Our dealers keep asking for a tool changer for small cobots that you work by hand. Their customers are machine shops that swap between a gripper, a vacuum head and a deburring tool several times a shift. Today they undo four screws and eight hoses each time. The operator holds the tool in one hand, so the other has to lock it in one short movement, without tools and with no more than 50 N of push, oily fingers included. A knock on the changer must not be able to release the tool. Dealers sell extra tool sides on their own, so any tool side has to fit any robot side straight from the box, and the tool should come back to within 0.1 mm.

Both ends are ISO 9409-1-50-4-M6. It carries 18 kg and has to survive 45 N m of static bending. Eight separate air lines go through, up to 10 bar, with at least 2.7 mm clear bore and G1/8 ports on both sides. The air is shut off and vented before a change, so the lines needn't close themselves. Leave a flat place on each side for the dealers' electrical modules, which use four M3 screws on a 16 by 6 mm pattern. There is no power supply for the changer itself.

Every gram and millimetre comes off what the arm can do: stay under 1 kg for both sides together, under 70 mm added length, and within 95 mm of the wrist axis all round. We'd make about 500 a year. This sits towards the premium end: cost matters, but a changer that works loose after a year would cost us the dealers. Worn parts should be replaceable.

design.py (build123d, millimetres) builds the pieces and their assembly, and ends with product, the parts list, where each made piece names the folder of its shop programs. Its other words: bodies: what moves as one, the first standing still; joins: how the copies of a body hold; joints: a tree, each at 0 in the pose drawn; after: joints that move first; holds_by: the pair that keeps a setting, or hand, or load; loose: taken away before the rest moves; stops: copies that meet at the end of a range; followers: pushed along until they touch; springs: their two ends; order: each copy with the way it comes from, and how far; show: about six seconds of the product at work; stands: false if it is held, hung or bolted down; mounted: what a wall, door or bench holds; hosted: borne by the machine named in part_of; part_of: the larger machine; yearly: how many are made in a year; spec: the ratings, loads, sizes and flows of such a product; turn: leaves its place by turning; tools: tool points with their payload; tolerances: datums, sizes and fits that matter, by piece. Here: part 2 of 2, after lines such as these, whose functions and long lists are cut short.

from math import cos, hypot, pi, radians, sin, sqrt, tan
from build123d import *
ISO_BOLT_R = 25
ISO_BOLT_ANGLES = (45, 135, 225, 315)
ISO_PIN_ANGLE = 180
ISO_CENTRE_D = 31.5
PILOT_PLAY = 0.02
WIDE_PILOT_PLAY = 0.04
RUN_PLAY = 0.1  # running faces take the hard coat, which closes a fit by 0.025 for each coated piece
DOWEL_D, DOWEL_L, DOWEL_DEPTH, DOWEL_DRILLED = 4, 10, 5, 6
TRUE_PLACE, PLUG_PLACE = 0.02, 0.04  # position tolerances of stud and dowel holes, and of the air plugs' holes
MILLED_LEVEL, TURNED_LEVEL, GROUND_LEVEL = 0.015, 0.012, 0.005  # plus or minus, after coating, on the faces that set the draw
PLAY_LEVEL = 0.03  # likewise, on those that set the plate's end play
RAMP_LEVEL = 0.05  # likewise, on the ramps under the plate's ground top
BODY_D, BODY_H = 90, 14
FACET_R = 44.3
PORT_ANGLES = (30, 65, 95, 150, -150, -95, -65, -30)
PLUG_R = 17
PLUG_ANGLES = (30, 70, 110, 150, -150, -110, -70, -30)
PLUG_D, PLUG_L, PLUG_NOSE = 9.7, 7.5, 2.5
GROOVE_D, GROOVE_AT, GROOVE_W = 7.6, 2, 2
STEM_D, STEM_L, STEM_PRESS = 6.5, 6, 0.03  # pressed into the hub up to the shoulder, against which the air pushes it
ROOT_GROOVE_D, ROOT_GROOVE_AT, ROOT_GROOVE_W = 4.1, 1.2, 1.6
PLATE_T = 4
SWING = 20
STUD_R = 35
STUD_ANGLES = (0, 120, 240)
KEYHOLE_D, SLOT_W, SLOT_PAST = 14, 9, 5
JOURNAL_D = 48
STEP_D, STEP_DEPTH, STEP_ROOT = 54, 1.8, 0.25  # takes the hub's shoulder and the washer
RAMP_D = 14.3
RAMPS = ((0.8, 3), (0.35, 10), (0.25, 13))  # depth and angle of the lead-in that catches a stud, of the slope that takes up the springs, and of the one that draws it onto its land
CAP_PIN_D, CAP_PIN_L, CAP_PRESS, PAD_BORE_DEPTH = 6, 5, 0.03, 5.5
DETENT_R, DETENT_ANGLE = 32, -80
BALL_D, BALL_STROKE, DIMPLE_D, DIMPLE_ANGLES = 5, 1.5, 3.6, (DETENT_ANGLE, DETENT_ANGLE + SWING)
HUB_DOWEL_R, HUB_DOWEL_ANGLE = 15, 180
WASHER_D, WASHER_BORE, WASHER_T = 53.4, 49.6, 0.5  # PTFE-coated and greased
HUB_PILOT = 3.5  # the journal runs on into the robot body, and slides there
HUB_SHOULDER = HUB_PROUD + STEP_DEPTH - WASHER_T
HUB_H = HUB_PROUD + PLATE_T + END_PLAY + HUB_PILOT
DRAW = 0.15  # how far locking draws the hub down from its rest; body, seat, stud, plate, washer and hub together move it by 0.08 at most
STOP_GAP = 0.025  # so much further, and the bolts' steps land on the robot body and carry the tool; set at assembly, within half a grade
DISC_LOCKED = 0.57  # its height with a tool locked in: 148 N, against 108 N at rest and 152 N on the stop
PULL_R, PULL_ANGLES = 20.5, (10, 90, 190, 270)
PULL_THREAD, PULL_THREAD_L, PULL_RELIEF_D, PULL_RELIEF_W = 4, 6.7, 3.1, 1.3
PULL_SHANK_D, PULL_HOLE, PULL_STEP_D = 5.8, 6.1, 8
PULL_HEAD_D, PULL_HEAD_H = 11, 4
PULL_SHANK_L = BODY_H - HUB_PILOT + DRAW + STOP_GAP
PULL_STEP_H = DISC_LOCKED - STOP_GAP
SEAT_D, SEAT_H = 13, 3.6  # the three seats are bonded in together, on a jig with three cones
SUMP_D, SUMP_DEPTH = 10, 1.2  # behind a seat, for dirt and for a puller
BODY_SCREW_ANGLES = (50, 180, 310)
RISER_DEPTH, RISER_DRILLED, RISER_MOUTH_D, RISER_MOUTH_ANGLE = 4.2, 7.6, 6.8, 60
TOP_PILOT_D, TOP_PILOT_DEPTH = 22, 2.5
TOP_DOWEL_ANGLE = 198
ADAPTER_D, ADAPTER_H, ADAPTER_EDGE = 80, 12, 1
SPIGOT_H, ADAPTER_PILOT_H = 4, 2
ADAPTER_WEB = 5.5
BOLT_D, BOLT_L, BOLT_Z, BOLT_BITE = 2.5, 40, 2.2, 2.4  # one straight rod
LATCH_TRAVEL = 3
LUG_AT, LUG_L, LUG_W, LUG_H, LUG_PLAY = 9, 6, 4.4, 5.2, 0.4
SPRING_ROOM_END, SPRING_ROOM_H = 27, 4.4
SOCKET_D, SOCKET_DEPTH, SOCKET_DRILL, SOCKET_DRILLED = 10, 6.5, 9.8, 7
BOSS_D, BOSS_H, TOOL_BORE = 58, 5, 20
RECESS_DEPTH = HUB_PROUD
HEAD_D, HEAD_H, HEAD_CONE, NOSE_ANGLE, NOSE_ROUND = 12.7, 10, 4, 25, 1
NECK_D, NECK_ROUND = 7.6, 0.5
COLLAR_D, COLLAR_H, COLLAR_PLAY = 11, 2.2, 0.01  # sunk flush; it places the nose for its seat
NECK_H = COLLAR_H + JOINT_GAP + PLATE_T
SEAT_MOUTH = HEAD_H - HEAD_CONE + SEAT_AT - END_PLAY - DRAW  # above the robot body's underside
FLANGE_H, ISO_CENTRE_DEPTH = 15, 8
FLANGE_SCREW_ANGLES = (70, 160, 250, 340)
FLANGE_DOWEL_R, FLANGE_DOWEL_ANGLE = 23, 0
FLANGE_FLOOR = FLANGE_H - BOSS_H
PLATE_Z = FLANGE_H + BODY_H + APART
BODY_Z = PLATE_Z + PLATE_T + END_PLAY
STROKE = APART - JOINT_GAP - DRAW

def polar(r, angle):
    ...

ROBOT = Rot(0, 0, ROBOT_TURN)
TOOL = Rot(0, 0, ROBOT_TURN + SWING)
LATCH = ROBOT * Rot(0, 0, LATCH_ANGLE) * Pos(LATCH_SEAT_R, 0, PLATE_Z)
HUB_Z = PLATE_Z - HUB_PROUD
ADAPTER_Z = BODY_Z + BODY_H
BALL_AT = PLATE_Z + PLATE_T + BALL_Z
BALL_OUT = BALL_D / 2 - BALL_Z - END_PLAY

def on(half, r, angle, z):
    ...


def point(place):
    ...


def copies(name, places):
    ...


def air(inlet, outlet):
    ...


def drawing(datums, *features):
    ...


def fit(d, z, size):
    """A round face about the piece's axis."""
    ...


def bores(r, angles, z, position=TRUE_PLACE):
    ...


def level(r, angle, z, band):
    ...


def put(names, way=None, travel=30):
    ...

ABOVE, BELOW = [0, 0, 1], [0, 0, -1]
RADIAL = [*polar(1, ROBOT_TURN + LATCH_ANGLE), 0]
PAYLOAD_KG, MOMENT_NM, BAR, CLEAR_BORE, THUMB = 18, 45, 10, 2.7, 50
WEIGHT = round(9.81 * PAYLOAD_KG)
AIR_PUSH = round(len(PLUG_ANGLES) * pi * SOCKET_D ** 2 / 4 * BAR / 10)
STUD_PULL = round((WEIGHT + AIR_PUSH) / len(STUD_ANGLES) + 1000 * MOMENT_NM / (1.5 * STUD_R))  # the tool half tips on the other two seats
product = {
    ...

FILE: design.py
    "bodies": {
        "robot half": ["Wrist adapter-1", "Robot body-1"],
        "hub": ["Hub-1", "Thrust washer-1", *copies("Spring bolt", PULL_ANGLES), *[c for name in ("Air plug", "Plug seal", "Root seal") for c in copies(name, PLUG_ANGLES)]],
        "lock plate": ["Lock plate-1", "Lever boss-1", "Thumb pad-1", "Pad cap-1"],
        "latch bolt": ["Latch slide-1", "Latch bolt-1", "Set screw-1"],
        "detent ball": ["Detent ball-1"],
        "tool half": ["Tool body-1", "Tool flange-1", "Dowel-3", *copies("Stud", STUD_ANGLES), *copies("Flange screw", FLANGE_SCREW_ANGLES)],
    },
    "joins": [
        ["Wrist dowel-1", "Wrist adapter-1", "press"],
        *[[pin, "Robot body-1", "press"] for pin in ("Dowel-1", "Dowel-2", "Stop pin-1", "Latch dowel-1", "Detent sleeve-1")],
        *[[seat, "Robot body-1", "glue"] for seat in copies("Stud seat", STUD_ANGLES)],  # retaining compound; the load holds each on its shoulder
        *[[plug, "Hub-1", "press"] for plug in copies("Air plug", PLUG_ANGLES)],
        ["Dowel-3", "Tool body-1", "press"],
        ["Pad cap-1", "Thumb pad-1", "press"],
    ],
    "joints": [
        {"name": "latch", "type": "slide", "on": "robot half", "moves": "latch bolt", "at": point(LATCH * Pos(LUG_AT, 0, BOLT_Z)), "axis": RADIAL, "range": [0, LATCH_TRAVEL]},
        {"name": "draw", "type": "slide", "on": "robot half", "moves": "hub", "at": [0, 0, BODY_Z], "axis": BELOW, "range": [0, DRAW + STOP_GAP]},
        {"name": "lock", "type": "hinge", "on": "hub", "moves": "lock plate", "at": [0, 0, PLATE_Z], "axis": ABOVE, "range": [-SWING, 0],
         "after": {"latch": LATCH_TRAVEL},  # once the notch has passed, the bolt may be let go and rides on the rim
         "holds_by": ["Detent ball-1", "Lock plate-1"]},
        {"name": "detent", "type": "slide", "on": "robot half", "moves": "detent ball", "at": point(on(ROBOT, DETENT_R, DETENT_ANGLE, BALL_AT)), "axis": ABOVE, "range": [BALL_OUT - BALL_STROKE, BALL_OUT]},
        {"name": "coupling", "type": "turn-slide", "on": "robot half", "moves": "tool half", "at": [0, 0, HUB_Z], "axis": ABOVE,
         "range": {"slide": [0, STROKE], "turn": [-SWING, 0]},  # apart, the tool half is free every way; coupled, its studs keep it from turning
         "after": {"latch": LATCH_TRAVEL, "lock": -SWING, "coupling.turn": -SWING},
         "loose": True},  # apart, it is in the user's hand or on a stand; coupled, the plate clamps it by the stud heads
    ],
    "stops": [
        {"joint": "lock", "at": 0, "between": ["Lock plate-1", "Stop pin-1"]},
        {"joint": "lock", "at": -SWING, "between": ["Lock plate-1", "Stop pin-1"]},
        {"joint": "latch", "at": 0, "between": ["Latch slide-1", "Latch housing-1"]},
        {"joint": "latch", "at": LATCH_TRAVEL, "between": ["Latch slide-1", "Latch housing-1"]},
        {"joint": "draw", "at": 0, "between": ["Hub-1", "Robot body-1"]},
        {"joint": "draw", "at": DRAW + STOP_GAP, "between": ["Spring bolt-1", "Robot body-1"]},
        {"joint": "coupling.slide", "at": STROKE, "between": ["Stud-1", "Stud seat-1"]},
    ],
    "followers": [
        {"joint": "draw", "between": ["Lock plate-1", "Stud-1"], "toward": -1},
        {"joint": "detent", "between": ["Detent ball-1", "Lock plate-1"], "toward": -1},
    ],
    "springs": [
        *[{"copy": disc, "from": ["robot half", point(on(ROBOT, PULL_R, a, ADAPTER_Z))], "to": ["hub", point(on(ROBOT, PULL_R, a, ADAPTER_Z + DISC_LOCKED + DRAW))]}
          for disc, a in zip(copies("Disc spring", PULL_ANGLES), PULL_ANGLES)],
        {"copy": "Latch spring-1", "from": ["latch bolt", point(LATCH * Pos(LUG_AT + LUG_L, 0, BOLT_Z))], "to": ["robot half", point(LATCH * Pos(SPRING_ROOM_END, 0, BOLT_Z))]},
    ],
    "tools": [{"on": "Tool flange-1", "at": [0, 0, 0], "payload_kg": PAYLOAD_KG}],
    "order": [  # studs (3 N m) and spring bolts (2.5 N m) also go in with thread lock; seals, journal, washer, stud bores and latch are greased
        {"group": "lever", "steps": [put(["Lock plate-1"]), put(["Thumb pad-1"], BELOW), put(["Lever boss-1"], ABOVE), put(["Pad cap-1"], ABOVE)]},
        {"group": "journal", "steps": [
            put(["Hub-1"]), put(copies("Air plug", PLUG_ANGLES), BELOW), put(copies("Plug seal", PLUG_ANGLES), BELOW),
            put(copies("Root seal", PLUG_ANGLES), ABOVE), put(["Thrust washer-1"], ABOVE), put(["@lever"], ABOVE)]},
        {"group": "safety latch", "steps": [put(["Latch housing-1"]), put(["Latch spring-1"], BELOW), put(["Latch slide-1"], BELOW), put(["Latch bolt-1"], RADIAL, 50), put(["Set screw-1"], BELOW)]},
        {"group": "adapter", "steps": [put(["Wrist adapter-1"]), put(["Wrist dowel-1"], BELOW), put(copies("Wrist screw", ISO_BOLT_ANGLES), BELOW)]},
        {"group": "tool side", "steps": [put(["Tool body-1"]), put(copies("Stud", STUD_ANGLES), ABOVE), put(["Dowel-3"], BELOW), put(["Tool flange-1"], BELOW), put(copies("Flange screw", FLANGE_SCREW_ANGLES), BELOW)]},
        put(["Robot body-1"]),
        put(["Dowel-1"], ABOVE),
        put(["Dowel-2", "Stop pin-1"], BELOW),
        put(["Latch dowel-1"], RADIAL),
        put(copies("Stud seat", STUD_ANGLES), BELOW),
        put(["Detent sleeve-1", "Detent ball-1"], BELOW),
        put(copies("Body screw", BODY_SCREW_ANGLES), BELOW),  # they go in last, through the plate's round holes with the lever open
        put(["@journal"], BELOW),
        put(copies("Disc spring", PULL_ANGLES), ABOVE),
        put(copies("Spring bolt", PULL_ANGLES), ABOVE),  # with a master tool half locked in, each head is pressed down under a dial gauge, and the grade that leaves STOP_GAP is fitted
        put(["@safety latch"], RADIAL),
        put(["Latch screw-1"], RADIAL, 45),  # tightened with the bolt centred in its notch
        put(["@adapter"], ABOVE),  # the adapter is bolted to the wrist first, and the robot half then to it
        put(["@tool side"], BELOW),
    ],
    "show": [
        {"move": {"latch": LATCH_TRAVEL}, "seconds": 0.6},
        {"move": {"lock": -SWING}, "seconds": 1},
        {"move": {"latch": BOLT_BITE, "coupling.turn": -SWING}, "seconds": 1},
        {"move": {"coupling.slide": STROKE}, "seconds": 1.8},
        {"move": {"lock": 0}, "seconds": 1.2},
        {"move": {"latch": 0}, "seconds": 0.4},
    ],
    "tolerances": {  # all hold after coating
        "Wrist adapter": drawing(
            [[*polar(STUD_R, 0), ADAPTER_H], [(ISO_CENTRE_D - PILOT_PLAY) / 2, 0, ADAPTER_H + SPIGOT_H / 2]],
            fit(ISO_CENTRE_D - PILOT_PLAY, ADAPTER_H + SPIGOT_H / 2, "js7"), fit(TOP_PILOT_D - PILOT_PLAY, -ADAPTER_PILOT_H / 2, "js7"),
            *bores(ISO_BOLT_R, [ISO_PIN_ANGLE], ADAPTER_H - ADAPTER_WEB / 2), *bores(STUD_R, [TOP_DOWEL_ANGLE], DOWEL_DEPTH / 2)),
        "Robot body": drawing(
            [[*polar(STUD_R, 90), BODY_H], [JOURNAL_D / 2, 0, HUB_PILOT / 2]],
            fit(JOURNAL_D, HUB_PILOT / 2, "H8"), fit(TOP_PILOT_D, BODY_H - TOP_PILOT_DEPTH / 2, "H7"),
            level(STUD_R, 90, 0, PLAY_LEVEL), level(PLUG_R, 0, HUB_PILOT, PLAY_LEVEL),
            *[level(STUD_R + (SUMP_D + SEAT_D) / 4, a, SEAT_MOUTH + SEAT_H, MILLED_LEVEL) for a in STUD_ANGLES],
            *bores(STUD_R, STUD_ANGLES, SEAT_MOUTH + SEAT_H / 2), *bores(PLUG_R, PLUG_ANGLES, HUB_PILOT + RISER_DEPTH / 2, PLUG_PLACE),
            *bores(STUD_R, [TOP_DOWEL_ANGLE], BODY_H - DOWEL_DEPTH / 2), *bores(HUB_DOWEL_R, [HUB_DOWEL_ANGLE], HUB_PILOT + DOWEL_DEPTH / 2)),
        "Hub": drawing(
            [[PLUG_R, 0, HUB_H], [(JOURNAL_D - RUN_PLAY) / 2, 0, HUB_H - HUB_PILOT]],
            fit(JOURNAL_D - RUN_PLAY, HUB_H - HUB_PILOT, "js7"), level((WASHER_D + WASHER_BORE) / 4, 0, HUB_SHOULDER, TURNED_LEVEL),
            *bores(PLUG_R, PLUG_ANGLES, HUB_H / 2, PLUG_PLACE), *bores(HUB_DOWEL_R, [HUB_DOWEL_ANGLE], HUB_H / 2)),
        "Lock plate": drawing(  # the top is ground down to the ramps, gauged with a stud's head
            [[*polar(STUD_R, 45), PLATE_T], [JOURNAL_D / 2, 0, (STEP_DEPTH + PLATE_T) / 2]],
            fit(JOURNAL_D, (STEP_DEPTH + PLATE_T) / 2, "H7"), level((WASHER_D + WASHER_BORE) / 4, 0, STEP_DEPTH, GROUND_LEVEL), level(STUD_R, 45, 0, PLAY_LEVEL),
            *[level(STUD_R + (KEYHOLE_D + RAMP_D) / 4, a + SWING, PLATE_T - RAMPS[0][0], RAMP_LEVEL) for a in STUD_ANGLES]),
        "Thrust washer": drawing([[(WASHER_D + WASHER_BORE) / 4, 0, 0]], level((WASHER_D + WASHER_BORE) / 4, 0, WASHER_T, GROUND_LEVEL)),
        "Spring bolt": drawing(  # both levels move with the grade; each bolt is measured from shoulder to step, and binned by PULL_GRADE
            [[(PULL_THREAD + PULL_SHANK_D) / 4, 0, 0]],
            level((PULL_SHANK_D + PULL_STEP_D) / 4, 0, PULL_SHANK_L, TURNED_LEVEL), level((PULL_STEP_D + PULL_HEAD_D) / 4, 0, PULL_SHANK_L + PULL_STEP_H, TURNED_LEVEL)),
        "Stud seat": drawing(  # the taper's height over the back is held to GROUND_LEVEL on a cone gauge
            [[SUMP_D / 2, 0, SEAT_H]], fit(SEAT_D - PILOT_PLAY, SEAT_H / 2, "h6")),
        "Stud": drawing(  # the nose's height over the head's underside is held to GROUND_LEVEL in a ring gauge
            [[NECK_D / 2, 0, 0], [(COLLAR_D - COLLAR_PLAY) / 2, 0, COLLAR_H / 2]],
            fit(COLLAR_D - COLLAR_PLAY, COLLAR_H / 2, "js6"), fit(HEAD_D, NECK_H + HEAD_H / 4, "h7"), level(COLLAR_D / 2, 0, NECK_H, GROUND_LEVEL)),
        "Air plug": drawing(
            [[(STEM_D + PLUG_D) / 4, 0, 0], [(STEM_D + STEM_PRESS) / 2, 0, STEM_L / 2]],
            fit(STEM_D + STEM_PRESS, STEM_L / 2, "js6"), fit(GROOVE_D, -GROOVE_AT - GROOVE_W / 2, "js9"), fit(ROOT_GROOVE_D, HUB_H + ROOT_GROOVE_AT + ROOT_GROOVE_W / 2, "js9")),
        "Tool body": drawing(
            [[*polar(STUD_R, 60), BODY_H], [(BOSS_D - WIDE_PILOT_PLAY) / 2, 0, -BOSS_H / 2]],
            fit(BOSS_D - WIDE_PILOT_PLAY, -BOSS_H / 2, "js7"), *[level(STUD_R + NECK_D / 2, a, BODY_H - COLLAR_H, MILLED_LEVEL) for a in STUD_ANGLES],
            *bores(STUD_R, STUD_ANGLES, BODY_H - COLLAR_H / 2), *bores(PLUG_R, PLUG_ANGLES, BODY_H - RECESS_DEPTH - SOCKET_DEPTH / 2, PLUG_PLACE),
            *bores(FLANGE_DOWEL_R, [FLANGE_DOWEL_ANGLE], -BOSS_H / 2)),
        "Tool flange": drawing(
            [[*polar(ISO_BOLT_R, 90), FLANGE_FLOOR], [BOSS_D / 2, 0, FLANGE_FLOOR + BOSS_H / 2]],
            fit(BOSS_D, FLANGE_FLOOR + BOSS_H / 2, "H7"), fit(ISO_CENTRE_D, ISO_CENTRE_DEPTH / 2, "H7"),
            *bores(ISO_BOLT_R, [ISO_PIN_ANGLE], FLANGE_FLOOR / 2), *bores(FLANGE_DOWEL_R, [FLANGE_DOWEL_ANGLE], FLANGE_FLOOR - DOWEL_DEPTH / 2)),
        "Thumb pad": drawing([], fit(CAP_PIN_D, PLATE_T / 2, "H7")),
        "Pad cap": drawing([], fit(CAP_PIN_D + CAP_PRESS, -CAP_PIN_L / 2, "js6")),
    },
    "spec": {
        "grams": 800,
        "mates": [["Tool flange-1", "PCD 50"], ["Wrist adapter-1", "PCD 50"], ["Robot body-1", "G1/8"], ["Tool body-1", "G1/8"]],
        "loads": [
            {"on": "Hub-1", "newtons": WEIGHT + AIR_PUSH, "way": BELOW},
            {"on": "Lock plate-1", "newtons": STUD_PULL, "way": BELOW, "at": point(on(ROBOT, STUD_R, 0, PLATE_Z + PLATE_T))},
            {"on": "Stud-1", "newtons": STUD_PULL, "way": ABOVE},
            {"joint": "lock", "newtons": THUMB},
            {"in": "Robot body-1", "bar": BAR},
            {"in": "Tool body-1", "bar": BAR},
        ],
        "flows": [
            *[air(on(ROBOT, FACET_R - 2, a, BODY_Z + BODY_H / 2), on(ROBOT, PLUG_R, b, HUB_Z - PLUG_L + 1)) for a, b in zip(PORT_ANGLES, PLUG_ANGLES)],
            *[air(on(TOOL, PLUG_R, b, FLANGE_H + BODY_H - RECESS_DEPTH - 2), on(TOOL, FACET_R - 2, a, FLANGE_H + BODY_H / 2)) for a, b in zip(PORT_ANGLES, PLUG_ANGLES)],
        ],
    },
}
